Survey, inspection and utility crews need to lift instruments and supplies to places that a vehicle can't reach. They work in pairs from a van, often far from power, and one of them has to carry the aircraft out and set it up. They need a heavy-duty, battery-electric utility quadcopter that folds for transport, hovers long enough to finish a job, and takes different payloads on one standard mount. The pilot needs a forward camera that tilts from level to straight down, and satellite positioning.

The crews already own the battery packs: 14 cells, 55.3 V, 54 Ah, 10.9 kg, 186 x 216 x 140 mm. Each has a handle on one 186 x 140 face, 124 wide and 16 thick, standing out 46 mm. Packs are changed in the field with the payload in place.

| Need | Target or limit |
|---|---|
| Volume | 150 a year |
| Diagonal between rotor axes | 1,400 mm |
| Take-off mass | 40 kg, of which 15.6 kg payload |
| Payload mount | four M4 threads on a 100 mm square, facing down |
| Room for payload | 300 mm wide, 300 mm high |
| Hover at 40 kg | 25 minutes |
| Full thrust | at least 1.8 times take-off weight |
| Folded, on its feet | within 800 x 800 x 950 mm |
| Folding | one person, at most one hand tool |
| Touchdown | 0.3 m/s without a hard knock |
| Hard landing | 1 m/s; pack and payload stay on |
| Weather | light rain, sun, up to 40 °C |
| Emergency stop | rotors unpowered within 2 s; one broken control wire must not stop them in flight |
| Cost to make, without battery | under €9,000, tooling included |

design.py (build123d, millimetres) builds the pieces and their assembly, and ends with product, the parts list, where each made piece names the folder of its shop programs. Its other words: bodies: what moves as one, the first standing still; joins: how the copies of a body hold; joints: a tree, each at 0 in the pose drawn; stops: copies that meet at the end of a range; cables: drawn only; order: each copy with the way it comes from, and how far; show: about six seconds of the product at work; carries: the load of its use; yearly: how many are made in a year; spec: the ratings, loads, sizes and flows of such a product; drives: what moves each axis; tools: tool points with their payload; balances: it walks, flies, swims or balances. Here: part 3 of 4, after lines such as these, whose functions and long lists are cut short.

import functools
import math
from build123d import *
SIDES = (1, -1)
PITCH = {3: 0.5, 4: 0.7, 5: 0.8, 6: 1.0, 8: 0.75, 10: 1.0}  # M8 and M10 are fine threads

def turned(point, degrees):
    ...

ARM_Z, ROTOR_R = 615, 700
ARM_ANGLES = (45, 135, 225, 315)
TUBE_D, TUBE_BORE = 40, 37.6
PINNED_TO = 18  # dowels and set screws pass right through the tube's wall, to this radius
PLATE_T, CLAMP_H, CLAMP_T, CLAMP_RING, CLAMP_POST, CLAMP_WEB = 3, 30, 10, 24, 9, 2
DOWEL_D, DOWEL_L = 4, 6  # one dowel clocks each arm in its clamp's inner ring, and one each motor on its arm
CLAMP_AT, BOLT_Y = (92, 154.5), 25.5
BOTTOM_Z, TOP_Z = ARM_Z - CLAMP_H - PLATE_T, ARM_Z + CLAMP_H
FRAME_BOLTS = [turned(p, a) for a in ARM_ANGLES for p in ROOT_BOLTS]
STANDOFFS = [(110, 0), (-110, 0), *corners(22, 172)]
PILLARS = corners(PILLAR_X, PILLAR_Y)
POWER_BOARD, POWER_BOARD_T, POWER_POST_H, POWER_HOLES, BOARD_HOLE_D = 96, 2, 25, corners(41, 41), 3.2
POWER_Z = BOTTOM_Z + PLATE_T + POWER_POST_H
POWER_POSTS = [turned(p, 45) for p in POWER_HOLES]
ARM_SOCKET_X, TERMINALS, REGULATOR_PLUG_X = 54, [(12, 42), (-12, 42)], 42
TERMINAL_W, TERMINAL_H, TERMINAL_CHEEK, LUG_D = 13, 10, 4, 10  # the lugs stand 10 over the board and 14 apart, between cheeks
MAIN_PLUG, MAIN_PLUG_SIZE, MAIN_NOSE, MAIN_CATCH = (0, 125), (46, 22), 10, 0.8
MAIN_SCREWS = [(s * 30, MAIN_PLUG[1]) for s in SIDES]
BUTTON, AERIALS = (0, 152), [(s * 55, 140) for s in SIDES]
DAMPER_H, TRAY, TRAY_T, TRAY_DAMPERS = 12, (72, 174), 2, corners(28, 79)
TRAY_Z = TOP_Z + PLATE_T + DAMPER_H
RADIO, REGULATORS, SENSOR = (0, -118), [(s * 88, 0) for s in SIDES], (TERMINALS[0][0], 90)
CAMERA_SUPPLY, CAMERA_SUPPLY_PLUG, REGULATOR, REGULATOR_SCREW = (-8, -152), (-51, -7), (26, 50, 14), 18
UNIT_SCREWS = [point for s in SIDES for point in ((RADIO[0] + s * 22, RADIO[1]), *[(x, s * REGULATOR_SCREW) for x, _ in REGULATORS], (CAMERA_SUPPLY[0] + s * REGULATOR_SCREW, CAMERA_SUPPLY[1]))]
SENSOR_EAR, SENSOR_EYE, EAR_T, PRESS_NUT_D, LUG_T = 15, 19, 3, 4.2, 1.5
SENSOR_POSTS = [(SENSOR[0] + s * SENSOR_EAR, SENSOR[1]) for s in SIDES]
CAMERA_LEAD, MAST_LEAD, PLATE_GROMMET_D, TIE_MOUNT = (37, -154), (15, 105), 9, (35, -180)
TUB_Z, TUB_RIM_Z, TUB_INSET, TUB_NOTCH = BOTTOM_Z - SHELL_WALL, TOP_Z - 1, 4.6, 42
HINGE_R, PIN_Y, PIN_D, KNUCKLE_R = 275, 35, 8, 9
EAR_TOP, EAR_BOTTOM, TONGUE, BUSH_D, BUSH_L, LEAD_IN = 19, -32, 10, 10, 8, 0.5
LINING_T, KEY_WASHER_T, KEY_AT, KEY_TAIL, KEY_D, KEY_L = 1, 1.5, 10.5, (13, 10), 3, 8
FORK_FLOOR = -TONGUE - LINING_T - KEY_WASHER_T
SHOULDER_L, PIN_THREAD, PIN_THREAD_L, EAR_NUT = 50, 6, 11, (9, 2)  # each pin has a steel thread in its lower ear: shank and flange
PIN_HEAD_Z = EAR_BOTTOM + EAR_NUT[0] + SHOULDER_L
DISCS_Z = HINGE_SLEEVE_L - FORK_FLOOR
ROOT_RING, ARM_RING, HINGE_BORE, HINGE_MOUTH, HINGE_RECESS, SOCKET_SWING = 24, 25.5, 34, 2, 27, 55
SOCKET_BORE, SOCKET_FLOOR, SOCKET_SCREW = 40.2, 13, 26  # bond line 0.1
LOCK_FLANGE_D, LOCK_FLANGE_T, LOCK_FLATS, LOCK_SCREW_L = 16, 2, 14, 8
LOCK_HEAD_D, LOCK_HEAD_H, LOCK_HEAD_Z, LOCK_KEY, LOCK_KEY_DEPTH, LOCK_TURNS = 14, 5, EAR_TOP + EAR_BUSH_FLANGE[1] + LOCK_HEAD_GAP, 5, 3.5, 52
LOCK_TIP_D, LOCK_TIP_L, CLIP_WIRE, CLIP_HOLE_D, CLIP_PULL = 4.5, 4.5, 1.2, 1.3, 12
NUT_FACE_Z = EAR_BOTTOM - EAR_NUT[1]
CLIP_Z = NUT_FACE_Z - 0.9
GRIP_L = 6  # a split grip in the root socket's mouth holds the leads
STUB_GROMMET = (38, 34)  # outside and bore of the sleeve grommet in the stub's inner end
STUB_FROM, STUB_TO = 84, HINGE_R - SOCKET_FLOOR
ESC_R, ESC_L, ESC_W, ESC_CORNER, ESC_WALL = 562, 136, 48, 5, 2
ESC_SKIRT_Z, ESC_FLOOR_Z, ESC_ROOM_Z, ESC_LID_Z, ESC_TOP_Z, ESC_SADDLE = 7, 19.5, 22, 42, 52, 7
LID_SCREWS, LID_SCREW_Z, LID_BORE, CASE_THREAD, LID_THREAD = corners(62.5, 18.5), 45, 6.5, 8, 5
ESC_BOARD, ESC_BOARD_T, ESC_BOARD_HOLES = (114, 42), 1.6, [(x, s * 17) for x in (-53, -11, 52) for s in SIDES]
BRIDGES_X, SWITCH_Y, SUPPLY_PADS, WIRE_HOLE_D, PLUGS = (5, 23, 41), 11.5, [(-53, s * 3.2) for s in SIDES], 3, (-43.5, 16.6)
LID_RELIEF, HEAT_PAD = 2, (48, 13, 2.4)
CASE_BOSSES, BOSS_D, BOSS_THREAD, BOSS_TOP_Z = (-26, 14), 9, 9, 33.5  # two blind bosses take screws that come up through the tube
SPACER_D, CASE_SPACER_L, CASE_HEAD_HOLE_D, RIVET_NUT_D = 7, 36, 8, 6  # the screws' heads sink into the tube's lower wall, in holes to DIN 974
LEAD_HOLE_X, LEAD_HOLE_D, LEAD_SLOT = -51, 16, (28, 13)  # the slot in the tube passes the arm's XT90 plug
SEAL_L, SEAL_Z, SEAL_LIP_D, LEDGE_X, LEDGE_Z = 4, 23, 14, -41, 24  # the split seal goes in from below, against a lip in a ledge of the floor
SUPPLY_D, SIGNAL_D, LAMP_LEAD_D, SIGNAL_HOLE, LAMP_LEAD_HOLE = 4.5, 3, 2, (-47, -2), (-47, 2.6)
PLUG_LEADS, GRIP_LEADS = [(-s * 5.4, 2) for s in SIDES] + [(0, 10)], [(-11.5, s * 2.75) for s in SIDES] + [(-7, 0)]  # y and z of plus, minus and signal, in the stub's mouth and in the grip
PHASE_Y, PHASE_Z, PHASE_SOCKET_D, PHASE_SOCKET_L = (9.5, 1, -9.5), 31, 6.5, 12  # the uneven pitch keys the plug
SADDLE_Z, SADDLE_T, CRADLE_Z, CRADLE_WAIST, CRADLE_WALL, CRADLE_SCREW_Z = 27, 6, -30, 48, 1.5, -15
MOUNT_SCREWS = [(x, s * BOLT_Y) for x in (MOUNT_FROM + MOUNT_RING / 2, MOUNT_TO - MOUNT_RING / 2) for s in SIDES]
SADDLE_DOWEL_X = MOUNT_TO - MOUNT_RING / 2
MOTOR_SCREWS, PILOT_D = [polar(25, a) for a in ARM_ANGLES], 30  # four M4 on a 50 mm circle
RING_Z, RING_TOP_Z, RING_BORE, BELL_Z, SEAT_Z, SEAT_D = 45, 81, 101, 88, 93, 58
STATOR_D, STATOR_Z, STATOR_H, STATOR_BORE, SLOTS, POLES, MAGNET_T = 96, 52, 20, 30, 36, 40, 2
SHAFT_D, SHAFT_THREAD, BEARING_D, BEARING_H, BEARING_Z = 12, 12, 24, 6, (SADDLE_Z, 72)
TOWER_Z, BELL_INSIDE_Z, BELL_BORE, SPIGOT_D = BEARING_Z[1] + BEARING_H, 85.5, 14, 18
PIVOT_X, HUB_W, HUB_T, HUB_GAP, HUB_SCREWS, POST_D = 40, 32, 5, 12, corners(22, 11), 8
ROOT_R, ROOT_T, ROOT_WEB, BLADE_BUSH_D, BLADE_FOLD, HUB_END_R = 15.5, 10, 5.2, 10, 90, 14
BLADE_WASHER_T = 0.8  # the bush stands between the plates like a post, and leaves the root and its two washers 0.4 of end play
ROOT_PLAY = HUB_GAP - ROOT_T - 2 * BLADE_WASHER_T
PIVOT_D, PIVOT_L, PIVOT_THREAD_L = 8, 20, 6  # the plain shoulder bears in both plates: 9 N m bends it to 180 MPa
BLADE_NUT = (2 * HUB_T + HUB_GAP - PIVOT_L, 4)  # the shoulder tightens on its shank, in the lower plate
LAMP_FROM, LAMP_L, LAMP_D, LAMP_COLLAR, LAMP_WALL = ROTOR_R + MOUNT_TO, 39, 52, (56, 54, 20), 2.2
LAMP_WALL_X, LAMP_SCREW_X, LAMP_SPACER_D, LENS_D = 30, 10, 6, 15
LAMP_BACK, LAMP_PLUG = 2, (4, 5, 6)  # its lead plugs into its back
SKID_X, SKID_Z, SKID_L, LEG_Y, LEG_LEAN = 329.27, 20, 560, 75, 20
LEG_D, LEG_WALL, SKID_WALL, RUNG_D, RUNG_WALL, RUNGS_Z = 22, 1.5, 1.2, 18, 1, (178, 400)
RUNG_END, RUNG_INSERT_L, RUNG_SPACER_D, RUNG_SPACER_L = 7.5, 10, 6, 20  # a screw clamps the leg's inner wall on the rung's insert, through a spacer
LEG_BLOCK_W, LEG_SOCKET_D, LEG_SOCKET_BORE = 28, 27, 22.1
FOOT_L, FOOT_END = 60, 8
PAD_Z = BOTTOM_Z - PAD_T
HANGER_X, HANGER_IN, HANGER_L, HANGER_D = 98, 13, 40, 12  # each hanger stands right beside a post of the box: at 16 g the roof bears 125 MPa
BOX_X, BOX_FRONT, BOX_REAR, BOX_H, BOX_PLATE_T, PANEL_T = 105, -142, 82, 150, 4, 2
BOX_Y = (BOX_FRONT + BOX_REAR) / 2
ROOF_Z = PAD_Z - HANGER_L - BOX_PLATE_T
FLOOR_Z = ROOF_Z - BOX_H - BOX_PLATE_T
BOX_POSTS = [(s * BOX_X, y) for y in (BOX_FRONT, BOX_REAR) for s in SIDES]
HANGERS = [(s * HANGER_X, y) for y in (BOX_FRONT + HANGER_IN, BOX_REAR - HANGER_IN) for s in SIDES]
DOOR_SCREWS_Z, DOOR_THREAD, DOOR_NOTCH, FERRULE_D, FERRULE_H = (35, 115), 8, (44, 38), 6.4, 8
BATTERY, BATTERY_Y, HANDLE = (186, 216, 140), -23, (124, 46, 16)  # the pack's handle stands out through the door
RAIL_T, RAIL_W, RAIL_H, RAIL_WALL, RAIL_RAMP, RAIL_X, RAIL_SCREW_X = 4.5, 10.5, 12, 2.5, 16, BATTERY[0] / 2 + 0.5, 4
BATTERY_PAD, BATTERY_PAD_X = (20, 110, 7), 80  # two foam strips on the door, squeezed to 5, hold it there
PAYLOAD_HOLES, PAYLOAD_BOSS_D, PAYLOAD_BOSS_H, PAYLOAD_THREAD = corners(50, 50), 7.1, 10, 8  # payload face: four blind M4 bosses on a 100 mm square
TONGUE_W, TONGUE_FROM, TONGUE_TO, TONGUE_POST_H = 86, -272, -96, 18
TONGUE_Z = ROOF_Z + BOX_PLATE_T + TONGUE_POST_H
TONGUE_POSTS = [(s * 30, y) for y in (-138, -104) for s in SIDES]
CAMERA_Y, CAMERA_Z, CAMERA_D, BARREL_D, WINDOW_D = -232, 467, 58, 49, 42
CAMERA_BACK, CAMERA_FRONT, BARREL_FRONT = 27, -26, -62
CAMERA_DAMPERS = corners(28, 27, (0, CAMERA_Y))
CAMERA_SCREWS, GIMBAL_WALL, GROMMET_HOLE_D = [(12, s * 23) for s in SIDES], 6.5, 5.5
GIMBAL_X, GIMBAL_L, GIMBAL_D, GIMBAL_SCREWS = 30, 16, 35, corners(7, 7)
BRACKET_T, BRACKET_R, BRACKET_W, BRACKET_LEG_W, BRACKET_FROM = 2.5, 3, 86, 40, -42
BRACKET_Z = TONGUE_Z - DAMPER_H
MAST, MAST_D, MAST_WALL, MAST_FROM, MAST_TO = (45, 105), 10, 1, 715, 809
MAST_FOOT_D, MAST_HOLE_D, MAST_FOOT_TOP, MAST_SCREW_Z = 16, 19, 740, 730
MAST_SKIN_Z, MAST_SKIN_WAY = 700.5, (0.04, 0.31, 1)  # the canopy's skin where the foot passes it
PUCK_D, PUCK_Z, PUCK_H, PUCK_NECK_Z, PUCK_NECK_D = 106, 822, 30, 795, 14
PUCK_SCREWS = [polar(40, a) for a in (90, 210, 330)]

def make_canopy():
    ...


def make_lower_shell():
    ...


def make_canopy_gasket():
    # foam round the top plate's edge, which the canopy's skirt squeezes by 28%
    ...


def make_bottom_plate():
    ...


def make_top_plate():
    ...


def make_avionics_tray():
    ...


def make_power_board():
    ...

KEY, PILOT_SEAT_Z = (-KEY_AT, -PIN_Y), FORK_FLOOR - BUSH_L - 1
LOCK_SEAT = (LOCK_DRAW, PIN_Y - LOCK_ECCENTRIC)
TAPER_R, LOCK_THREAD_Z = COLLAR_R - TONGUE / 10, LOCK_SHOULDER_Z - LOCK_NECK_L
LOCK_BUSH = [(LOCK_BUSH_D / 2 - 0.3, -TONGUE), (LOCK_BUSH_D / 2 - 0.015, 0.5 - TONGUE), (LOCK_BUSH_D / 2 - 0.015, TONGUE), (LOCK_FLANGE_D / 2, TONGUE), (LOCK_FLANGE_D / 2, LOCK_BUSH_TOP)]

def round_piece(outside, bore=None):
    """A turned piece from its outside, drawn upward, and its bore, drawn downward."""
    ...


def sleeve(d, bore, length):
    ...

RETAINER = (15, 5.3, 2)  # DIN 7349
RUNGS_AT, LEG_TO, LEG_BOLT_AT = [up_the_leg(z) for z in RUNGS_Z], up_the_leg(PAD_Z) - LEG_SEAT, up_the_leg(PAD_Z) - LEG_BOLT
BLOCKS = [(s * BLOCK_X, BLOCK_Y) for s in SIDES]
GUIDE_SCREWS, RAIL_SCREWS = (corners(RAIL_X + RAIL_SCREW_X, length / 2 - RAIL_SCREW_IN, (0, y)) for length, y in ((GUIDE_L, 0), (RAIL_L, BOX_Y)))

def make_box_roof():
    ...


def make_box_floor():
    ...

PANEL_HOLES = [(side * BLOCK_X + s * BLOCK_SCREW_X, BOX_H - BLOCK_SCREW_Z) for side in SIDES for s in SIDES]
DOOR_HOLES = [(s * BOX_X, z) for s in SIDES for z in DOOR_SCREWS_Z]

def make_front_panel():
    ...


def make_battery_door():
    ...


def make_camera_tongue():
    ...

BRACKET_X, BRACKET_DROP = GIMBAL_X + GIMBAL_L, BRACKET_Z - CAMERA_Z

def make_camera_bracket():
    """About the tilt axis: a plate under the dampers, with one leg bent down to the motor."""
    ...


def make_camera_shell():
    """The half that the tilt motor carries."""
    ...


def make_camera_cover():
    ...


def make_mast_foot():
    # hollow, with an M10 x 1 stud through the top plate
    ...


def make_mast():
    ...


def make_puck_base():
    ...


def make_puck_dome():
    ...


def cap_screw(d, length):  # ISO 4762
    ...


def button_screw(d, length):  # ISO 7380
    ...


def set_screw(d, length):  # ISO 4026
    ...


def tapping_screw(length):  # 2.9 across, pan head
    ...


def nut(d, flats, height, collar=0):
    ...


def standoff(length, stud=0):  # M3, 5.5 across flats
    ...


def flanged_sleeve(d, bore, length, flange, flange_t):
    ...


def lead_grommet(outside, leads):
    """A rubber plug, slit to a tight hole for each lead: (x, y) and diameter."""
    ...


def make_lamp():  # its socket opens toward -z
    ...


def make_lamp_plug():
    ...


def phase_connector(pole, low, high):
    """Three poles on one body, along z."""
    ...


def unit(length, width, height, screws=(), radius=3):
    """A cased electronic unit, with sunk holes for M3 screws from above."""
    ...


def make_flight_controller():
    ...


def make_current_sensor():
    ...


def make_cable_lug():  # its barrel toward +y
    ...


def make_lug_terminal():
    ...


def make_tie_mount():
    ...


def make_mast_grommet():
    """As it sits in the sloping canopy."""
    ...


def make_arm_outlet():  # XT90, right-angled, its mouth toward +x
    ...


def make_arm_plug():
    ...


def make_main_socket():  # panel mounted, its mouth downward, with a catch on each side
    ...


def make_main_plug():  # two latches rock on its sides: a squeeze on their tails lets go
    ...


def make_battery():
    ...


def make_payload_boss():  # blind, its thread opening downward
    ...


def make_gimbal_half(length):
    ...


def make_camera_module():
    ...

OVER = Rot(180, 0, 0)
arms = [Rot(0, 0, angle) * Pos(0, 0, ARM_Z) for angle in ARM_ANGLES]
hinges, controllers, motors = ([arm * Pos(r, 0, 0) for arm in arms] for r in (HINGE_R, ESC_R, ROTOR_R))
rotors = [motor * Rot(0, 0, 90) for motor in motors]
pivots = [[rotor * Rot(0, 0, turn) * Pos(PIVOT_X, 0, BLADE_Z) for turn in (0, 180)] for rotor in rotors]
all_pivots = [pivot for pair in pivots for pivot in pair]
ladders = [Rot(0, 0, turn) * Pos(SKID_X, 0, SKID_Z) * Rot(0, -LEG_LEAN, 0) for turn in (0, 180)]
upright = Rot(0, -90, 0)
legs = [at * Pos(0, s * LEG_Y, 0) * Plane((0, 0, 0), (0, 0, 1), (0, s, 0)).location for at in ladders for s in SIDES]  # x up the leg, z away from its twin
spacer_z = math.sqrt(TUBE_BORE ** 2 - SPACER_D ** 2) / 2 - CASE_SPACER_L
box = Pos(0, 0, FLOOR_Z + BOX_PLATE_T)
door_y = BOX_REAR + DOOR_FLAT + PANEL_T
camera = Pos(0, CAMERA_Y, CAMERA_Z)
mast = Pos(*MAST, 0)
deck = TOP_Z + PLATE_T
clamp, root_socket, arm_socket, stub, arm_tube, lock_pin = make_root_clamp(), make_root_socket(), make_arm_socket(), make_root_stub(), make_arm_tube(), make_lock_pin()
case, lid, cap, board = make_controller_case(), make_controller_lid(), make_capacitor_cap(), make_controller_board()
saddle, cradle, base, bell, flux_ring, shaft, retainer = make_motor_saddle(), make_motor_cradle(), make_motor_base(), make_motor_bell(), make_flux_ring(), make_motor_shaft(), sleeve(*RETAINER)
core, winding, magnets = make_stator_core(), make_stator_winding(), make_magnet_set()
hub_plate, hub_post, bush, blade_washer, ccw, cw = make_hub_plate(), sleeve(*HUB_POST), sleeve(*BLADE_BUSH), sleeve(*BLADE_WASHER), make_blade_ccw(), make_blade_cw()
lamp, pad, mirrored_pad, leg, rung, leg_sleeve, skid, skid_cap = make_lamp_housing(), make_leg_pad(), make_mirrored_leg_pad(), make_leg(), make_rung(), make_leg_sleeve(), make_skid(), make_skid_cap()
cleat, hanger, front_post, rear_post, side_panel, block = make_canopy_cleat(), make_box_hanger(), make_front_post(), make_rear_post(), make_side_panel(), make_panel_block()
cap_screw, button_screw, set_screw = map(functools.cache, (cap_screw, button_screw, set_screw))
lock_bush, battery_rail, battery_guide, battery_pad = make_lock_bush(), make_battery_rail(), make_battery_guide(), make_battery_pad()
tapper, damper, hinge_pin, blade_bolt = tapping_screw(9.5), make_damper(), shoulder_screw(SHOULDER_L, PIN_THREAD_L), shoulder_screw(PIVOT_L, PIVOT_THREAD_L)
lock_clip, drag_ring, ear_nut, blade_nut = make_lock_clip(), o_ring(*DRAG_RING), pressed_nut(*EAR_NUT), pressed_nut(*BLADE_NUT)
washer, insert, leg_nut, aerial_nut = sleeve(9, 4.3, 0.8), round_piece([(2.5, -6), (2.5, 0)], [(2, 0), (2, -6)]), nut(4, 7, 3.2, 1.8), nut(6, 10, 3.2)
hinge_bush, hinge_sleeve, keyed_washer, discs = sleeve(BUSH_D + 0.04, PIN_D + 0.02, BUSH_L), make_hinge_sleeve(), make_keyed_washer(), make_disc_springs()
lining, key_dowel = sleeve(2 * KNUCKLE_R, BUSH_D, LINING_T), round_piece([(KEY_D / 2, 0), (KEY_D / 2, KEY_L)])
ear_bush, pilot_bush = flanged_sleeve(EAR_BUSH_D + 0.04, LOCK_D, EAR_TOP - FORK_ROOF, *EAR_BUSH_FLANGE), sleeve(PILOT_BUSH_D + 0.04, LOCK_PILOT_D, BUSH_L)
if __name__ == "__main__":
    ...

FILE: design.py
    rivet_nut, dowel, case_spacer = sleeve(RIVET_NUT_D, 4, 10), round_piece([(DOWEL_D / 2, 0), (DOWEL_D / 2, DOWEL_L)]), sleeve(SPACER_D, 4.2, CASE_SPACER_L)
    case_leads = [*[(p, SUPPLY_D) for p in SUPPLY_PADS], (SIGNAL_HOLE, SIGNAL_D), (LAMP_LEAD_HOLE, LAMP_LEAD_D)]
    grommet = lead_grommet([(LEAD_HOLE_D / 2 + 0.5, -SEAL_L), (LEAD_HOLE_D / 2 + 0.5, 0), (SEAL_LIP_D / 2, 0), (SEAL_LIP_D / 2, LEDGE_Z - SEAL_Z + 0.5)],
                           [((x - LEAD_HOLE_X, y), d) for (x, y), d in case_leads])
    stub_grommet = flanged_sleeve(*STUB_GROMMET, 5, TUBE_D, 1)

    lead_grip = lead_grommet([(HINGE_BORE / 2 + 0.15, -GRIP_L), (HINGE_BORE / 2 + 0.15, 0), (TUBE_BORE / 2 - 0.1, 0), (TUBE_BORE / 2 - 0.1, 2)],
                             [(point[::-1], d) for point, d in zip(GRIP_LEADS, (SUPPLY_D, SUPPLY_D, SIGNAL_D))])
    rail_screw, rung_insert, payload_boss, terminal = tapping_screw(13), sleeve(RUNG_D - 2 * RUNG_WALL - 0.1, 4, RUNG_INSERT_L), make_payload_boss(), make_lug_terminal()
    inner_ring, outer_ring, wave_spring = sleeve(15.8, SHAFT_D, BEARING_H), sleeve(BEARING_D, 16.4, BEARING_H), sleeve(15.5, SHAFT_D + 0.2, 0.5)
    led, lamp_plug = make_lamp(), make_lamp_plug()
    aerial = round_piece([(3, -52), (4.5, -50), (5, -16), (6, -14), (6, 0), (3, 0), (3, 12)])
    thumb_screw, ferrule = round_piece([(2, -16), (2, 0), (7, 0), (7, 4.5), (6.5, 5)]), flanged_sleeve(FERRULE_D + 0.04, 4.2, PANEL_T, 10, FERRULE_H)
    heat_pad, regulator = unit(*HEAT_PAD, radius=1), unit(*REGULATOR, [(0, s * REGULATOR_SCREW) for s in SIDES])
    frame_post, power_post, tongue_post = standoff(2 * CLAMP_H), standoff(POWER_POST_H), standoff(TONGUE_POST_H, BOX_PLATE_T)
    outlet, arm_plug, lug = make_arm_outlet(), make_arm_plug(), make_cable_lug()
    phase_socket = phase_connector(round_piece([(PHASE_SOCKET_D / 2 + 0.02, -PHASE_SOCKET_L), (PHASE_SOCKET_D / 2 + 0.02, 0)], [(1.9, 0), (1.9, -PHASE_SOCKET_L)]), 0, 1)
    phase_plug = phase_connector(round_piece([(1.5, -7), (1.92, -6), (1.92, 7)]), 1, 7)
    plate_grommet = flanged_sleeve(PLATE_GROMMET_D + 0.2, 7, 6, 12, 1)
    press_nut, lamp_spacer = flanged_sleeve(PRESS_NUT_D + 0.04, 3, PLATE_T - 0.2, 7, 2), sleeve(LAMP_SPACER_D, 4.2, (LAMP_COLLAR[1] - TUBE_D) / 2)

    assembly = Compound(children=[
        Pos(0, 0, BOTTOM_Z) * make_bottom_plate(),  # Bottom plate-1
        Pos(0, 0, TOP_Z) * make_top_plate(),  # Top plate-1
        make_lower_shell(),  # Lower shell-1
        make_canopy(),  # Canopy-1
        Pos(0, 0, TOP_Z) * make_canopy_gasket(),  # Canopy gasket-1
        *[Rot(0, 0, turn) * cleat for turn in (0, 180)],  # Canopy cleat
        *[Pos(*p, BOTTOM_Z + PLATE_T) * OVER * insert for p in PILLARS],  # Canopy insert
        *[Pos(*p, TUB_Z) * OVER * button_screw(4, 12) for p in PILLARS],  # Canopy screw
        *[Pos(*p, BOTTOM_Z + PLATE_T) * frame_post for p in STANDOFFS],  # Frame standoff
        *[Pos(*p, TUB_Z) * OVER * button_screw(3, 12) for p in STANDOFFS + POWER_POSTS + SENSOR_POSTS],  # Shell screw
        *[Pos(*p, deck) * button_screw(3, 10) for p in STANDOFFS],  # Top plate screw
        *[arm * clamp for arm in arms],  # Root clamp
        *[arm * Pos(CLAMP_AT[0], 0, -PINNED_TO - DOWEL_L) * dowel for arm in arms],  # Root dowel
        *[Pos(*p, deck) * washer for p in FRAME_BOLTS],  # Root washer
        *[Pos(*p, deck + 0.8) * cap_screw(4, 75) for p in FRAME_BOLTS],  # Root bolt

        *[Pos(*p, BOTTOM_Z + PLATE_T) * power_post for p in POWER_POSTS + SENSOR_POSTS],  # Board standoff
        Pos(0, 0, POWER_Z) * Rot(0, 0, 45) * make_power_board(),  # Power board-1
        *[Pos(*p, POWER_Z + POWER_BOARD_T) * button_screw(3, 8) for p in POWER_POSTS],  # Power board screw
        *[Rot(0, 0, angle) * Pos(ARM_SOCKET_X, 0, POWER_Z + POWER_BOARD_T) * outlet for angle in ARM_ANGLES],  # Arm outlet
        *[Rot(0, 0, angle) * Pos(ARM_SOCKET_X, 0, POWER_Z + POWER_BOARD_T) * arm_plug for angle in ARM_ANGLES],  # Arm plug
        Pos(*MAIN_PLUG, BOTTOM_Z + PLATE_T) * make_main_socket(),  # Main socket-1
        *[Pos(*p, BOTTOM_Z) * OVER * button_screw(3, 8) for p in MAIN_SCREWS],  # Main socket screw
        Pos(*MAIN_PLUG, BOTTOM_Z - MAIN_NOSE) * make_main_plug(),  # Main plug-1
        Pos(*SENSOR, POWER_Z) * make_current_sensor(),  # Current sensor-1
        *[Pos(*p, POWER_Z + EAR_T) * button_screw(3, 8) for p in SENSOR_POSTS],  # Sensor screw
        *[Pos(*p, POWER_Z + POWER_BOARD_T) * terminal for p in TERMINALS],  # Lug terminal
        *[Pos(*p, POWER_Z + POWER_BOARD_T + TERMINAL_H) * lug for p in TERMINALS],  # Cable lug
        *[Pos(*p, POWER_Z + POWER_BOARD_T + TERMINAL_H + LUG_T) * cap_screw(5, 10) for p in TERMINALS],  # Lug screw
        *[place * plate_grommet for place in (Pos(*MAST_LEAD, deck), Pos(*CAMERA_LEAD, deck), Pos(*CAMERA_LEAD, TUB_Z) * OVER)],  # Plate grommet
        Pos(*BUTTON, BOTTOM_Z) * round_piece([(3, -6), (4, -5), (4, -3), (6, -3), (6, 0), (4, 0), (4, 16)]),  # Safety button-1
        Pos(*BUTTON, BOTTOM_Z + PLATE_T) * nut(8, 13, 4),  # Button nut-1
        *[Pos(*p, TUB_Z) * aerial for p in AERIALS],  # Radio aerial
        *[Pos(*p, BOTTOM_Z + PLATE_T) * aerial_nut for p in AERIALS],  # Aerial nut
        *[Pos(*p, deck) * damper for p in TRAY_DAMPERS],  # Tray damper
        Pos(0, 0, TRAY_Z) * make_avionics_tray(),  # Avionics tray-1
        *[place * button_screw(3, 6) for p in TRAY_DAMPERS for place in (Pos(*p, TOP_Z) * OVER, Pos(*p, TRAY_Z + TRAY_T))],  # Tray screw
        Pos(0, 0, TRAY_Z + TRAY_T) * make_flight_controller(),  # Flight controller-1
        Pos(*RADIO, deck) * unit(62, 40, 17, [(s * 22, 0) for s in SIDES]),  # Radio-1
        Pos(*REGULATORS[0], deck) * regulator,  # Regulator 12 V-1
        Pos(*REGULATORS[1], deck) * regulator,  # Regulator 5 V-1
        Pos(*CAMERA_SUPPLY, deck) * Rot(0, 0, 90) * regulator,  # Camera supply-1
        *[Pos(*p, TOP_Z) * OVER * press_nut for p in UNIT_SCREWS],  # Press nut
        *[Pos(*p, deck + EAR_T) * button_screw(3, 8) for p in UNIT_SCREWS],  # Unit screw

        mast * Pos(0, 0, deck) * make_mast_foot(),  # Mast foot-1
        mast * Pos(0, 0, TOP_Z - 5) * nut(10, 16, 5),  # Mast nut-1
        mast * Pos(0, 0, MAST_SKIN_Z) * make_mast_grommet(),  # Mast grommet-1
        mast * Pos(0, 0, MAST_FROM) * round_piece([(3.95, -14), (3.95, 0)], [(2.5, 0), (2.5, -7), (0, -7), (0, -14)]),  # Mast socket-1
        mast * Pos(0, 0, MAST_FROM) * round_piece([(2, -6), (2.52, -5), (2.52, 0), (3.95, 0), (3.95, 10)]),  # Mast plug-1
        mast * Pos(0, 0, MAST_FROM) * upright * make_mast(),  # Mast-1
        mast * Pos(0, MAST_D / 2 + 3, MAST_SCREW_Z) * Rot(-90, 0, 0) * set_screw(3, 3),  # Mast screw-1
        mast * Pos(0, 0, PUCK_Z) * make_puck_base(),  # Puck base-1
        mast * Pos(0, 0, PUCK_Z - 8) * round_piece([(33, 0), (33, 2), (22, 2), (22, 13)]),  # Satellite receiver-1
        mast * Pos(0, 0, PUCK_Z) * make_puck_dome(),  # Puck dome-1
        *[mast * Pos(*p, PUCK_Z - 3) * OVER * tapper for p in PUCK_SCREWS],  # Puck screw

        *[arm * stub for arm in arms],  # Root stub
        *[arm * Pos(STUB_FROM, 0, 0) * upright * stub_grommet for arm in arms],  # Stub grommet
        *[arm * Pos(STUB_TO, 0, 0) * upright * lead_grip for arm in arms],  # Lead grip
        *[at * root_socket for at in hinges],  # Root socket
        *[at * arm_socket for at in hinges],  # Arm socket
        *[at * Pos(s * SOCKET_SCREW, 0, -PINNED_TO - 5) * OVER * set_screw(3, 5) for at in hinges for s in (-1, 1)],  # Socket screw
        *[at * Pos(0, -PIN_Y, z) * hinge_bush for at in hinges for z in (TONGUE - BUSH_L, -TONGUE)],  # Hinge bush
        *[at * Pos(0, -PIN_Y, z) * lining for at in hinges for z in (TONGUE, -TONGUE - LINING_T)],  # Hinge lining
        *[at * Pos(0, -PIN_Y, z) * keyed_washer for at in hinges for z in (TONGUE + LINING_T, FORK_FLOOR)],  # Keyed washer
        *[at * Pos(*KEY, z) * key_dowel for at in hinges for z in (TONGUE + LINING_T, -TONGUE - LINING_T - KEY_L)],  # Washer dowel
        *[at * Pos(0, -PIN_Y, -FORK_FLOOR) * hinge_sleeve for at in hinges],  # Hinge sleeve
        *[at * Pos(0, -PIN_Y, DISCS_Z) * discs for at in hinges],  # Hinge spring
        *[at * Pos(0, -PIN_Y, PIN_HEAD_Z) * hinge_pin for at in hinges],  # Hinge pin
        *[at * Pos(0, -PIN_Y, EAR_BOTTOM) * OVER * ear_nut for at in hinges],  # Hinge nut
        *[at * Pos(*LOCK_SEAT, 0) * lock_bush for at in hinges],  # Lock bush
        *[at * Pos(*LOCK_SEAT, 0) * Rot(0, 90, 0) * Pos(0, 0, LOCK_BUSH[1][0] + LOCK_SCREW_L) * set_screw(4, LOCK_SCREW_L) for at in hinges],  # Lock bush screw
        *[at * Pos(0, PIN_Y, EAR_TOP) * ear_bush for at in hinges],  # Ear bush
        *[at * Pos(0, PIN_Y, FORK_FLOOR - BUSH_L) * pilot_bush for at in hinges],  # Pilot bush
        *[at * Pos(0, PIN_Y, EAR_BOTTOM) * OVER * ear_nut for at in hinges],  # Lock nut
        *[at * Pos(0, PIN_Y, 0) * lock_pin for at in hinges],  # Lock pin
        *[at * Pos(0, PIN_Y, CLIP_Z) * lock_clip for at in hinges],  # Lock clip
        *[arm * arm_tube for arm in arms],  # Arm tube

        *[arm * Pos(LAMP_FROM + LAMP_SCREW_X, 0, -TUBE_D / 2) * rivet_nut for arm in arms],  # Rivet nut
        *[at * Pos(LEAD_HOLE_X, 0, SEAL_Z) * grommet for at in controllers],  # Grommet
        *[at * Pos(ESC_L / 2, 0, PHASE_Z) * Rot(0, 90, 0) * phase_socket for at in controllers],  # Phase socket
        *[at * Pos(ESC_L / 2, 0, PHASE_Z) * Rot(0, 90, 0) * phase_plug for at in controllers],  # Phase plug
        *[at * case for at in controllers],  # Controller case
        *[at * Pos(x, 0, spacer_z) * case_spacer for at in controllers for x in CASE_BOSSES],  # Case spacer
        *[at * Pos(x, 0, spacer_z) * OVER * cap_screw(4, 45) for at in controllers for x in CASE_BOSSES],  # Case screw
        *[at * lid for at in controllers],  # Controller lid
        *[at * Pos(0, 0, ESC_TOP_Z) * cap for at in controllers],  # Capacitor cap
        *[at * Pos(BRIDGES_X[1], s * SWITCH_Y, ESC_LID_Z + LID_RELIEF - HEAT_PAD[2]) * heat_pad for at in controllers for s in SIDES],  # Thermal pad
        *[at * Pos(0, 0, ESC_LID_Z) * OVER * board for at in controllers],  # Controller board
        *[at * Pos(*p, ESC_LID_Z - ESC_BOARD_T) * OVER * button_screw(3, 6) for at in controllers for p in ESC_BOARD_HOLES],  # Controller board screw
        *[at * Pos(*p, LID_SCREW_Z) * cap_screw(3, 10) for at in controllers for p in LID_SCREWS],  # Lid screw

        *[at * saddle for at in motors],  # Motor saddle
        *[at * Pos(SADDLE_DOWEL_X, 0, PINNED_TO) * dowel for at in motors],  # Saddle dowel
        *[at * cradle for at in motors],  # Motor cradle
        *[at * Pos(*p, CRADLE_SCREW_Z) * OVER * cap_screw(4, 25) for at in motors for p in MOUNT_SCREWS],  # Cradle screw
        *[at * Pos(*p, SADDLE_Z - SADDLE_T) * OVER * cap_screw(4, 14) for at in motors for p in MOTOR_SCREWS],  # Motor screw
        *[at * base for at in motors],  # Motor base
        *[at * Pos(0, 0, STATOR_Z) * core for at in motors],  # Stator core
        *[at * Pos(0, 0, STATOR_Z) * winding for at in motors],  # Stator winding
        *[at * Pos(0, 0, z) * outer_ring for at in motors for z in BEARING_Z],  # Bearing outer ring
        *[at * Pos(0, 0, z) * inner_ring for at in motors for z in BEARING_Z],  # Bearing inner ring
        *[at * Pos(0, 0, TOWER_Z) * wave_spring for at in rotors],  # Wave spring
        *[at * shaft for at in rotors],  # Motor shaft
        *[at * Pos(0, 0, SADDLE_Z - RETAINER[2]) * retainer for at in rotors],  # Shaft retainer
        *[at * Pos(0, 0, SADDLE_Z - RETAINER[2]) * OVER * button_screw(5, 12) for at in rotors],  # Retainer screw
        *[at * bell for at in rotors],  # Motor bell
        *[at * flux_ring for at in rotors],  # Flux ring
        *[at * Pos(0, 0, STATOR_Z) * magnets for at in rotors],  # Magnet set

        *[at * Pos(0, 0, z) * hub_plate for at in rotors for z in (SEAT_Z, SEAT_Z + HUB_T + HUB_GAP)],  # Hub plate
        *[at * Pos(*p, SEAT_Z + HUB_T) * hub_post for at in rotors for p in HUB_SCREWS],  # Hub post
        *[at * Pos(*p, SEAT_Z + 2 * HUB_T + HUB_GAP) * cap_screw(4, 30) for at in rotors for p in HUB_SCREWS],  # Hub screw
        *[at * Pos(0, 0, -ROOT_PLAY / 2) * ccw for pair in pivots[::2] for at in pair],  # Blade CCW
        *[at * Pos(0, 0, -ROOT_PLAY / 2) * cw for pair in pivots[1::2] for at in pair],  # Blade CW
        *[at * Pos(0, 0, -HUB_GAP / 2) * bush for at in all_pivots],  # Blade bush
        *[at * Pos(0, 0, z) * blade_washer for at in all_pivots for z in (-HUB_GAP / 2, HUB_GAP / 2 - BLADE_WASHER_T)],  # Blade washer
        *[at * Pos(0, 0, (ROOT_WEB + ROOT_T) / 4) * drag_ring for at in all_pivots],  # Blade O-ring
        *[at * Pos(0, 0, HUB_GAP / 2 + HUB_T) * blade_bolt for at in all_pivots],  # Blade bolt
        *[at * Pos(0, 0, -HUB_GAP / 2 - HUB_T) * OVER * blade_nut for at in all_pivots],  # Blade nut

        *[arm * Pos(LAMP_FROM, 0, 0) * lamp for arm in arms],  # Lamp housing
        *[arm * Pos(LAMP_FROM + LAMP_WALL_X, 0, 0) * Rot(0, 90, 0) * led for arm in arms],  # Lamp
        *[arm * Pos(LAMP_FROM + LAMP_WALL_X - LAMP_BACK, 0, 0) * Rot(0, 90, 0) * lamp_plug for arm in arms],  # Lamp plug
        *[arm * Pos(LAMP_FROM + LAMP_SCREW_X, 0, -LAMP_COLLAR[1] / 2) * lamp_spacer for arm in arms],  # Lamp spacer
        *[arm * Pos(LAMP_FROM + LAMP_SCREW_X, 0, -LAMP_COLLAR[1] / 2) * OVER * button_screw(4, 16) for arm in arms],  # Lamp screw

        *[Rot(0, 0, angle) * Pos(0, 0, PAD_Z) * pad for angle in ARM_ANGLES[::2]],  # Leg pad
        *[Rot(0, 0, angle) * Pos(0, 0, PAD_Z) * mirrored_pad for angle in ARM_ANGLES[::-2]],  # Mirrored leg pad
        *[at * leg for at in legs],  # Leg
        *[at * Pos(LEG_BOLT_AT, 0, LEG_BLOCK_W / 2) * cap_screw(4, 35) for at in legs],  # Leg bolt
        *[at * Pos(LEG_BOLT_AT, 0, -LEG_BLOCK_W / 2) * OVER * leg_nut for at in legs],  # Leg nut
        *[at * leg_sleeve for at in legs],  # Leg sleeve
        *[at * Pos(0, 0, x) * Rot(0, 0, 90) * rung for at in ladders for x in RUNGS_AT],  # Rung
        *[at * Pos(x, 0, -LEG_D / 2 - RUNG_INSERT_L) * rung_insert for at in legs for x in RUNGS_AT],  # Rung insert
        *[at * Pos(x, 0, LEG_D / 2 - RUNG_SPACER_L) * sleeve(RUNG_SPACER_D, 4.2, RUNG_SPACER_L) for at in legs for x in RUNGS_AT],  # Rung spacer
        *[at * Pos(x, 0, LEG_D / 2) * button_screw(4, 30) for at in legs for x in RUNGS_AT],  # Rung screw
        *[at * Rot(0, 0, 90) * skid for at in ladders],  # Skid
        *[at * Rot(-s * 90, 0, 0) * Pos(0, 0, SKID_L / 2 + FOOT_END - FOOT_L) * skid_cap for at in ladders for s in SIDES],  # Skid cap

        *[Pos(*p, PAD_Z - HANGER_L) * hanger for p in HANGERS],  # Box hanger
        Pos(0, 0, ROOF_Z) * make_box_roof(),  # Box roof-1
        *[Pos(*p, ROOF_Z) * OVER * button_screw(5, 14) for p in HANGERS],  # Hanger screw
        *[box * Pos(*p, BOX_H / 2) * Rot(0, 0, turn) * upright * front_post for p, turn in zip(BOX_POSTS, (0, -90))],  # Front post
        *[box * Pos(*p, BOX_H / 2) * Rot(0, 0, -90) * upright * rear_post for p in BOX_POSTS[2:]],  # Rear post
        *[place * button_screw(5, 14) for z, turn in ((ROOF_Z + BOX_PLATE_T, 0), (FLOOR_Z, 180)) for place in [Pos(*p, z) * Rot(turn, 0, 0) for p in BOX_POSTS]],  # Post screw
        box * Pos(0, BOX_FRONT + PANEL_T / 2, 0) * Rot(90, 0, 0) * make_front_panel(),  # Front panel-1
        *[box * Pos(s * BOX_X + PANEL_T / 2, BOX_Y, 0) * Rot(0, 0, -90) * Rot(90, 0, 0) * side_panel for s in SIDES],  # Side panel
        *[Pos(*p, ROOF_Z) * block for p in BLOCKS],  # Panel block
        *[Pos(*p, ROOF_Z + BOX_PLATE_T) * button_screw(4, 10) for p in BLOCKS],  # Block screw
        *[box * Pos(x, BOX_FRONT - PANEL_T / 2, z) * Rot(90, 0, 0) * cap_screw(3, 10) for x, z in PANEL_HOLES],  # Panel screw
        Pos(0, 0, FLOOR_Z) * make_box_floor(),  # Box floor-1
        *[Pos(*p, FLOOR_Z) * payload_boss for p in PAYLOAD_HOLES],  # Payload boss
        *[box * Pos(0, BOX_Y, 0) * Rot(0, 0, turn) * Pos(RAIL_X, 0, 0) * battery_rail for turn in (0, 180)],  # Battery rail
        *[Pos(0, 0, ROOF_Z) * Rot(0, 0, turn) * Pos(RAIL_X, 0, 0) * OVER * battery_guide for turn in (0, 180)],  # Battery guide
        *[place * rail_screw for place in [Pos(*p, FLOOR_Z) * OVER for p in RAIL_SCREWS] + [Pos(*p, ROOF_Z + BOX_PLATE_T) for p in GUIDE_SCREWS]],  # Rail screw
        box * Pos(0, BATTERY_Y, RAIL_T) * make_battery(),  # Battery-1
        box * Pos(0, door_y, 0) * Rot(90, 0, 0) * make_battery_door(),  # Battery door-1
        *[box * Pos(s * BATTERY_PAD_X, door_y - PANEL_T, BOX_H / 2) * Rot(90, 0, 0) * battery_pad for s in SIDES],  # Battery pad
        *[box * Pos(x, door_y, z) * Rot(-90, 0, 0) * ferrule for x, z in DOOR_HOLES],  # Door ferrule
        *[box * Pos(x, door_y + FERRULE_H, z) * Rot(-90, 0, 0) * thumb_screw for x, z in DOOR_HOLES],  # Door screw

        *[Pos(*p, ROOF_Z + BOX_PLATE_T) * tongue_post for p in TONGUE_POSTS],  # Tongue standoff
        Pos(0, 0, TONGUE_Z) * make_camera_tongue(),  # Camera tongue-1
        *[Pos(*p, TONGUE_Z + PLATE_T) * button_screw(3, 8) for p in TONGUE_POSTS],  # Tongue screw
        Pos(*TIE_MOUNT, TONGUE_Z + PLATE_T) * make_tie_mount(),  # Tie mount-1
        *[Pos(*p, BRACKET_Z) * damper for p in CAMERA_DAMPERS],  # Camera damper
        *[place * button_screw(3, 6) for p in CAMERA_DAMPERS for place in (Pos(*p, BRACKET_Z - BRACKET_T) * OVER, Pos(*p, TONGUE_Z + PLATE_T))],  # Damper screw
        camera * make_camera_bracket(),  # Camera bracket-1
        camera * Pos(BRACKET_X, 0, 0) * Rot(0, -90, 0) * make_gimbal_half(7.7),  # Tilt stator-1
        camera * Pos(GIMBAL_X, 0, 0) * Rot(0, 90, 0) * make_gimbal_half(8),  # Tilt rotor-1
        *[camera * Pos(BRACKET_X + BRACKET_T, y, z) * Rot(0, 90, 0) * button_screw(3, 6) for y, z in GIMBAL_SCREWS],  # Tilt stator screw
        *[camera * Pos(GIMBAL_X - GIMBAL_WALL, y, z) * Rot(0, -90, 0) * button_screw(3, 10) for y, z in GIMBAL_SCREWS],  # Tilt rotor screw
        camera * Pos(BRACKET_X + BRACKET_T, 0, 0) * Rot(0, 90, 0) * flanged_sleeve(GROMMET_HOLE_D + 0.2, 3.8, 3.5, 7, 1),  # Camera grommet-1
        camera * make_camera_shell(),  # Camera shell-1
        camera * make_camera_cover(),  # Camera cover-1
        camera * make_camera_module(),  # Camera module-1
        camera * Pos(0, BARREL_FRONT + 3.2, 0) * Rot(90, 0, 0) * round_piece([(WINDOW_D / 2, 0), (WINDOW_D / 2, 1.6)]),  # Camera window-1
        *[camera * Pos(-3, y, z) * Rot(0, -90, 0) * tapper for y, z in CAMERA_SCREWS],  # Camera screw
    ])


# ---------------------------------------------------------------- product

def of(piece, k=0, each=1):
    """The names of a piece's copies on arm or side k."""
    return [f"{piece}-{k * each + i + 1}" for i in range(each)]


def one(piece, k=0):
    return f"{piece}-{k + 1}"


def on_arm(k, x, y=0, z=0):
    return [round(v, 3) for v in (*turned((x, y), ARM_ANGLES[k]), ARM_Z + z)]


def arm_way(k, x, y=0, z=0):
    return [round(v, 6) for v in (*turned((x, y), ARM_ANGLES[k]), z)]


def made(name, material, finish, **more):
    return {name: {"folder": name.lower().replace(" ", "_"), "material": material, "finish": finish, **more}}


def bought(name, what, finish=None, material=None, grams=None, threads=None, **more):
    given = {"bought": what, "finish": finish, "material": material, "grams": grams, "threads": threads, **more}
    return {name: {key: value for key, value in given.items() if value}}


def thread(male, d, start, end, at=(0, 0)):
    return {"male": male, "d": d, "pitch": PITCH[d], "from": [*at, start], "to": [*at, end]}


def put(copies, way, travel=None, **more):
    return {"put": [copies] if isinstance(copies, str) else copies, "from": list(way), "travel": travel or 40, **more}


def first(copies):
    return {"put": [copies] if isinstance(copies, str) else copies}


ARMS, UP, DOWN = range(4), (0, 0, 1), (0, 0, -1)
ALUMINIUM, BLACK, CARBON, PRINTED, DARK_STEEL = "aluminium 6061-T6", "black anodised", "#2b2b2f plastic", "#1f1f21 plastic", "blackened steel"
LAMINATE = "phenolic laminate"
STATOR, GIMBAL = "wound stator 96 x 20, 36 slots, 100 rpm/V, 63 V, 90 A peak", "gimbal motor 3510 with encoder and driver, 12 V 5 W, hollow shaft"

PIECES = {}
for entry in [
    made("Canopy", "ASA", "#2f7fd0 plastic"), made("Lower shell", "ASA", "#29282a plastic"), made("Canopy gasket", "foam", "black foam"),
    *[made(name, LAMINATE, CARBON) for name in ("Bottom plate", "Top plate", "Avionics tray", "Mast", "Front panel", "Side panel", "Battery door", "Camera tongue")],
    *[made(name, "PA12", PRINTED) for name in ("Canopy cleat", "Capacitor cap", "Camera shell", "Camera cover", "Leg sleeve", "Battery rail", "Battery guide")],
    *[made(name, "PA12", "#55565a plastic") for name in ("Puck base", "Puck dome")],
    *[made(name, ALUMINIUM, BLACK) for name in ("Root clamp", "Root socket", "Arm socket", "Controller case", "Controller lid", "Motor saddle", "Motor cradle", "Motor base",
                                                 "Motor bell", "Box roof", "Box floor", "Front post", "Rear post", "Panel block", "Mast foot")],
    *[made(name, "aluminium 7075-T6", BLACK) for name in ("Leg pad", "Mirrored leg pad", "Leg", "Rung", "Skid", "Hub plate")],
    *[made(name, "aluminium 7075-T6", BLACK) for name in ("Root stub", "Arm tube")],
    made("Hinge sleeve", "stainless steel 303", "stainless steel"), made("Keyed washer", "stainless spring steel 301", "stainless steel"),
    made("Lock pin", "stainless steel 420", "stainless steel", threads=[thread(True, PIN_THREAD, LOCK_THREAD_Z, NUT_FACE_Z)]), made("Lock bush", "phosphor bronze", "bronze"),
    made("Box hanger", "aluminium 7075-T6", BLACK, threads=[thread(True, 5, HANGER_L + 2, HANGER_L + 9)]),
    made("Flux ring", "mild steel S235", "#302f31 paint"),
    made("Motor shaft", "stainless steel 420", "stainless steel"),
    *[made(name, "PA6-GF30", "#77757e plastic") for name in ("Blade CCW", "Blade CW")],
    made("Lamp housing", "PC", PRINTED), made("Skid cap", "rubber EPDM", "black rubber"), made("Battery pad", "foam", "black foam"), made("Camera bracket", "aluminium 5052-H32", BLACK),
    made("Power board", "FR4", "green plastic"), made("Controller board", "FR4", "green plastic"),
    *[bought(name, what, DARK_STEEL) for what, names in {
        "ISO7380 M3x6": ("Controller board screw", "Tilt stator screw"), "ISO7380 M3x8": ("Power board screw", "Main socket screw", "Unit screw", "Sensor screw"),
        "ISO7380 M3x10": ("Top plate screw", "Tilt rotor screw"), "ISO7380 M3x12": ("Shell screw",), "ISO7380 M4x10": ("Block screw",), "ISO7380 M4x12": ("Canopy screw",),
        "ISO7380 M4x16": ("Lamp screw",), "ISO7380 M4x30": ("Rung screw",), "ISO7380 M5x12": ("Retainer screw",), "ISO7380 M5x14": ("Hanger screw", "Post screw"), "ISO4762 M3x10": ("Lid screw",),
        "ISO4762 M4x14": ("Motor screw",), "ISO4762 M4x25": ("Cradle screw",), "ISO4762 M4x30": ("Hub screw",), "ISO4762 M4x35": ("Leg bolt",), "ISO4762 M4x45": ("Case screw",),
        "ISO4762 M4x75": ("Root bolt",), "ISO4762 M5x10": ("Lug screw",), "ISO7089 M4": ("Root washer",), "ISO2338 4x6": ("Root dowel", "Saddle dowel"),
        "ISO4026 M3x3": ("Mast screw",), "ISO4026 M3x5": ("Socket screw",), "ISO4026 M4x8": ("Lock bush screw",), "ISO2338 3x8": ("Washer dowel",),
        "TAPPING 2.9x9.5": ("Puck screw", "Camera screw"), "TAPPING 2.9x13": ("Rail screw",),
        "ISO10511 M4": ("Leg nut",), "ISO4035 M6": ("Aerial nut",), "ISO4035 M8x0.75": ("Button nut",), "ISO4035 M10x1": ("Mast nut",)}.items() for name in names],
    bought("Tray screw", "ISO7380 M3x6"), bought("Damper screw", "ISO7380 M3x6"), bought("Tongue screw", "ISO7380 M3x8"), bought("Panel screw", "ISO4762 M3x10"),
    bought("Canopy insert", "INSERT M4x6"), bought("Blade O-ring", "ORING 17x3.5"), bought("Bearing inner ring", "BEARING 6901"), bought("Bearing outer ring", "BEARING 6901"),
    bought("Hinge pin", "ISO 7379 shoulder screw 8 x 50, M6, class 12.9, zinc flake", DARK_STEEL, "alloy steel", 27, [thread(True, PIN_THREAD, -SHOULDER_L, -SHOULDER_L - PIN_THREAD_L)]),
    bought("Blade bolt", "ground shoulder screw 8 x 20, M6 x 6, class 12.9, zinc flake", DARK_STEEL, "alloy steel", 14, [thread(True, PIN_THREAD, -PIVOT_L, -PIVOT_L - PIVOT_THREAD_L)]),
    *[bought(name, f"press-in flange nut M6, hardened, knurled shank 8 x {shank}", DARK_STEEL, "alloy steel", 2.4, [thread(False, PIN_THREAD, height, -shank)])
      for name, (shank, height) in (("Hinge nut", EAR_NUT), ("Lock nut", EAR_NUT), ("Blade nut", BLADE_NUT))],
    bought("Hinge bush", "plain bush 8 x 10 x 8", "bronze", "bronze", 2), bought("Blade bush", "plain bush 8 x 10 x 12", "bronze", "bronze", 3),
    bought("Ear bush", "flanged plain bush 10 x 12 x 7", "bronze", "bronze", 2.9), bought("Pilot bush", "plain bush 7 x 9 x 8", "bronze", "bronze", 1.8),
    bought("Hinge lining", "friction washer 10 x 18 x 1, resin-bonded", "#3a332c plastic", "phenolic", 0.3),
    bought("Hinge spring", "stack of disc springs DIN 2093 A 16, 16 x 8.2 x 0.9, four pairs in series, 8.6 high when free, 2.1 kN at 7.5, zinc flake", DARK_STEEL, "spring steel", 8.4),
    bought("Lock clip", "R-clip 1.2 for a pin of 4 to 6", "stainless steel", "stainless spring steel", 0.4, flexible=True),
    bought("Blade washer", "PTFE thrust washer 10.2 x 28 x 0.8", PRINTED, "PTFE", 0.9), bought("Shaft retainer", "DIN 7349 thick washer for M5", "stainless steel", "stainless steel", 2.4),
    bought("Hub post", "plain spacer 4.5 x 8 x 12", BLACK, "aluminium", 1.1), bought("Case spacer", "plain spacer 4.2 x 7 x 36", "stainless steel", "stainless steel", 7),
    bought("Rung insert", "bond-in tube insert M4, for a bore of 16", "aluminium", "aluminium", 5, [thread(False, 4, 0, RUNG_INSERT_L)]),
    bought("Payload boss", "flanged press-in blind standoff M4", "stainless steel", "stainless steel", 3.9, [thread(False, 4, -PAYLOAD_BOSS_H, PAYLOAD_THREAD - PAYLOAD_BOSS_H)]),
    bought("Rivet nut", "blind rivet nut M4, flush head", "stainless steel", "stainless steel", 1.3, [thread(False, 4, 2, 10)]),
    bought("Grommet", "split multi-hole cable seal 16, for leads of 4.5, 4.5, 3 and 2", "black rubber", "rubber EPDM", 1),
    bought("Lead grip", "split multi-hole cable grip 34, for leads of 4.5, 4.5 and 3", "black rubber", "rubber EPDM", 8),
    *[bought(name, size, "black rubber", "rubber EPDM", grams)
      for name, size, grams in (("Stub grommet", "sleeve grommet 34 x 38", 1.8), ("Camera grommet", "sleeve grommet 3.8 x 5.5", 0.1), ("Plate grommet", "sleeve grommet 7 x 9", 0.3), ("Mast grommet", "lip grommet 16 x 19", 0.4))],
    bought("Lamp spacer", "plain spacer 4.2 x 6 x 7", "stainless steel", "stainless steel", 0.8), bought("Rung spacer", "plain spacer 4.2 x 6 x 20", "stainless steel", "stainless steel", 2.3),
    bought("Tie mount", "self-adhesive cable tie mount with its tie", PRINTED, "PA6", 0.8),
    bought("Press nut", "flanged press-in nut M3 for laminate, knurled", "stainless steel", "stainless steel", 0.6, [thread(False, 3, 2, 0.2 - PLATE_T)]),
    bought("Cable lug", "crimp cable lug 16 mm2, M5, sleeved", "tin", "copper", 4),
    bought("Lug terminal", "press-fit board terminal M5 with cheeks, 16 pins, 250 A", "tin", "brass", 14, [thread(False, 5, TERMINAL_H, 0)]),
    bought("Phase socket", "sealed 3-pole keyed panel socket, ribbed, 4 mm bullets, 70 A, 120 A peak", PRINTED, "brass", 5), bought("Phase plug", "3-pole keyed plug, 4 mm bullets, 70 A, 120 A peak", PRINTED, "brass", 5),
    bought("Mast socket", "keyed 6-pole inline socket, 8 mm", PRINTED, "PA6", 1), bought("Mast plug", "keyed 6-pole inline plug, 8 mm", PRINTED, "PA6", 1),
    bought("Wave spring", "bearing preload wave spring washer 12 x 15.5 x 0.15, 1.4 high when free", "steel", "spring steel", 0.3),
    bought("Thermal pad", "self-adhesive thermal gap pad 48 x 13, 6 W/mK", "#8fa3b8 rubber", "silicone", 4),
    bought("Stator core", STATOR, "#4c5e33 paint", "electrical steel", 330), bought("Stator winding", STATOR, "copper", "copper", 190),
    bought("Magnet set", "40 arc magnets N45SH in a spacer comb, 101 x 97 x 20", "nickel", "neodymium", 80),
    bought("Lamp", "flashing navigation LED module with lens and socket, 9 to 15 V, 3 W in the flash", "#e8e6df plastic", "PC", 8),
    bought("Lamp plug", "JST GH 2-pole latching plug", "#e8e6df plastic", "PBT", 0.1),
    bought("Frame standoff", "hexagon standoff M3 x 60", BLACK, "aluminium", 4, [thread(False, 3, 0, 9), thread(False, 3, 2 * CLAMP_H, 2 * CLAMP_H - 9)]),
    bought("Board standoff", "hexagon standoff M3 x 25", BLACK, "aluminium", 1.5, [thread(False, 3, 0, 9), thread(False, 3, POWER_POST_H, POWER_POST_H - 9)]),
    bought("Tongue standoff", "hexagon standoff M3 x 18 with stud", BLACK, "aluminium", 1.2, [thread(True, 3, 0, -BOX_PLATE_T), thread(False, 3, TONGUE_POST_H, TONGUE_POST_H - 9)]),
    # The tray floats at 17 Hz and the camera at 16 Hz, a third of the rotors' 48 Hz in hover.
    *[bought(name, f"hollow ball vibration mount 13 x 12, M3, {rate} N/mm", "black rubber", "silicone", 1, [thread(False, 3, 0, 4.6), thread(False, 3, DAMPER_H, DAMPER_H - 4.6)])
      for name, rate in (("Tray damper", 0.3), ("Camera damper", 0.8))],
    bought("Door ferrule", "press-in ferrule of a captive panel screw M4", DARK_STEEL, "stainless steel", 4.3),
    bought("Door screw", "knurled captive panel screw M4 x 16, with nylon locking patch", DARK_STEEL, "stainless steel", 7, [thread(True, 4, -FERRULE_H, -16)]),
    bought("Battery", "lithium battery 14S 55.3 V 54 Ah, with handle, 250 A fuse, protection board and thermistor", "#1c1c1e plastic", "lithium pouch cells", 10900),
    bought("Main socket", "QS12 anti-spark panel socket with catches, 250 A, 400 A peak", PRINTED, "PA6", 45, [thread(False, 3, 0, 6, (x, 0)) for x, _ in MAIN_SCREWS]),
    bought("Main plug", "QS12 anti-spark keyed plug with latches, 250 A, 400 A peak", PRINTED, "PA6", 55),
    bought("Arm outlet", "XT90 right-angle board socket, 45 A, 90 A peak", "#e0b321 plastic", "PA6", 9), bought("Arm plug", "XT90 keyed plug, 45 A, 90 A peak", "#e0b321 plastic", "PA6", 7),
    bought("Current sensor", "Hall current sensor 400 A, 5 V", PRINTED, "PBT", 15),
    bought("Safety button", "two-pole latching panel stop button with lamp, M8 x 0.75, 5 V", "#b02020 plastic", "brass", 6, [thread(True, 8, 0, 16)]),
    bought("Flight controller", "flight controller with three inertial sensors and barometer, 5 V 3 W", "#3b3b3f plastic", "aluminium", 75),
    bought("Radio", "control and video radio with two normally closed stop contacts, 20 km, 12 V 8 W", "#45474c paint", "aluminium", 75),
    *[bought(f"Regulator {volts} V", f"step-down regulator, 18 to 75 V in, {volts} V 5 A out", "#45474c paint", "aluminium", 32) for volts in (12, 5)],
    bought("Camera supply", "step-down regulator with video and control sockets, 18 to 75 V in, 12 V 2 A out, short-circuit proof", "#45474c paint", "aluminium", 28),
    bought("Radio aerial", "bulkhead stub aerial 2.4 GHz", PRINTED, "ABS", 8, [thread(True, 6, 0, 12)]),
    bought("Satellite receiver", "GNSS receiver with patch antenna and compass, 5 V 0.5 W", "#c9b48a plastic", "ceramic", 45),
    *[bought(name, GIMBAL, BLACK, "aluminium", 28, [thread(False, 3, 0, 5, p) for p in GIMBAL_SCREWS]) for name in ("Tilt stator", "Tilt rotor")],
    bought("Camera module", "block camera with zoom lens, 12 V 3 W", "#121214 plastic", "ABS", 85), bought("Camera window", "coated glass window 42 x 1.6", "clear", "glass", 5),
]:
    PIECES |= entry


def stowed(n):
    """An arm is ready to fold: its clip and its lock pin are out, and its blades lie along it."""
    return {f"clip {n}": CLIP_PULL, f"lock {n}": 360 * LOCK_TURNS, f"blade {n}a": BLADE_FOLD, f"blade {n}b": -BLADE_FOLD}


# Every screw in a metal thread takes medium thread lock, but for the hand screws and those with locknuts.
# "glue" is thread lock on the retainer screws, a bead of silicone sealant under each controller's lid, and adhesive tape under pads, gasket, tie mount, camera module and flight controller
# "press" is the grip of the contacts in a plug, and a heat-set knurl on the canopy's inserts
# The bearings' inner rings are only a push fit, so that the wave spring preloads them; the outer rings also take retaining compound
# "crimp" is a rivet nut's upset shank
BODIES, JOINS, JOINTS, STOPS, DRIVES, ORDER = {"frame": ["Bottom plate-1"]}, [], [], [], [], []
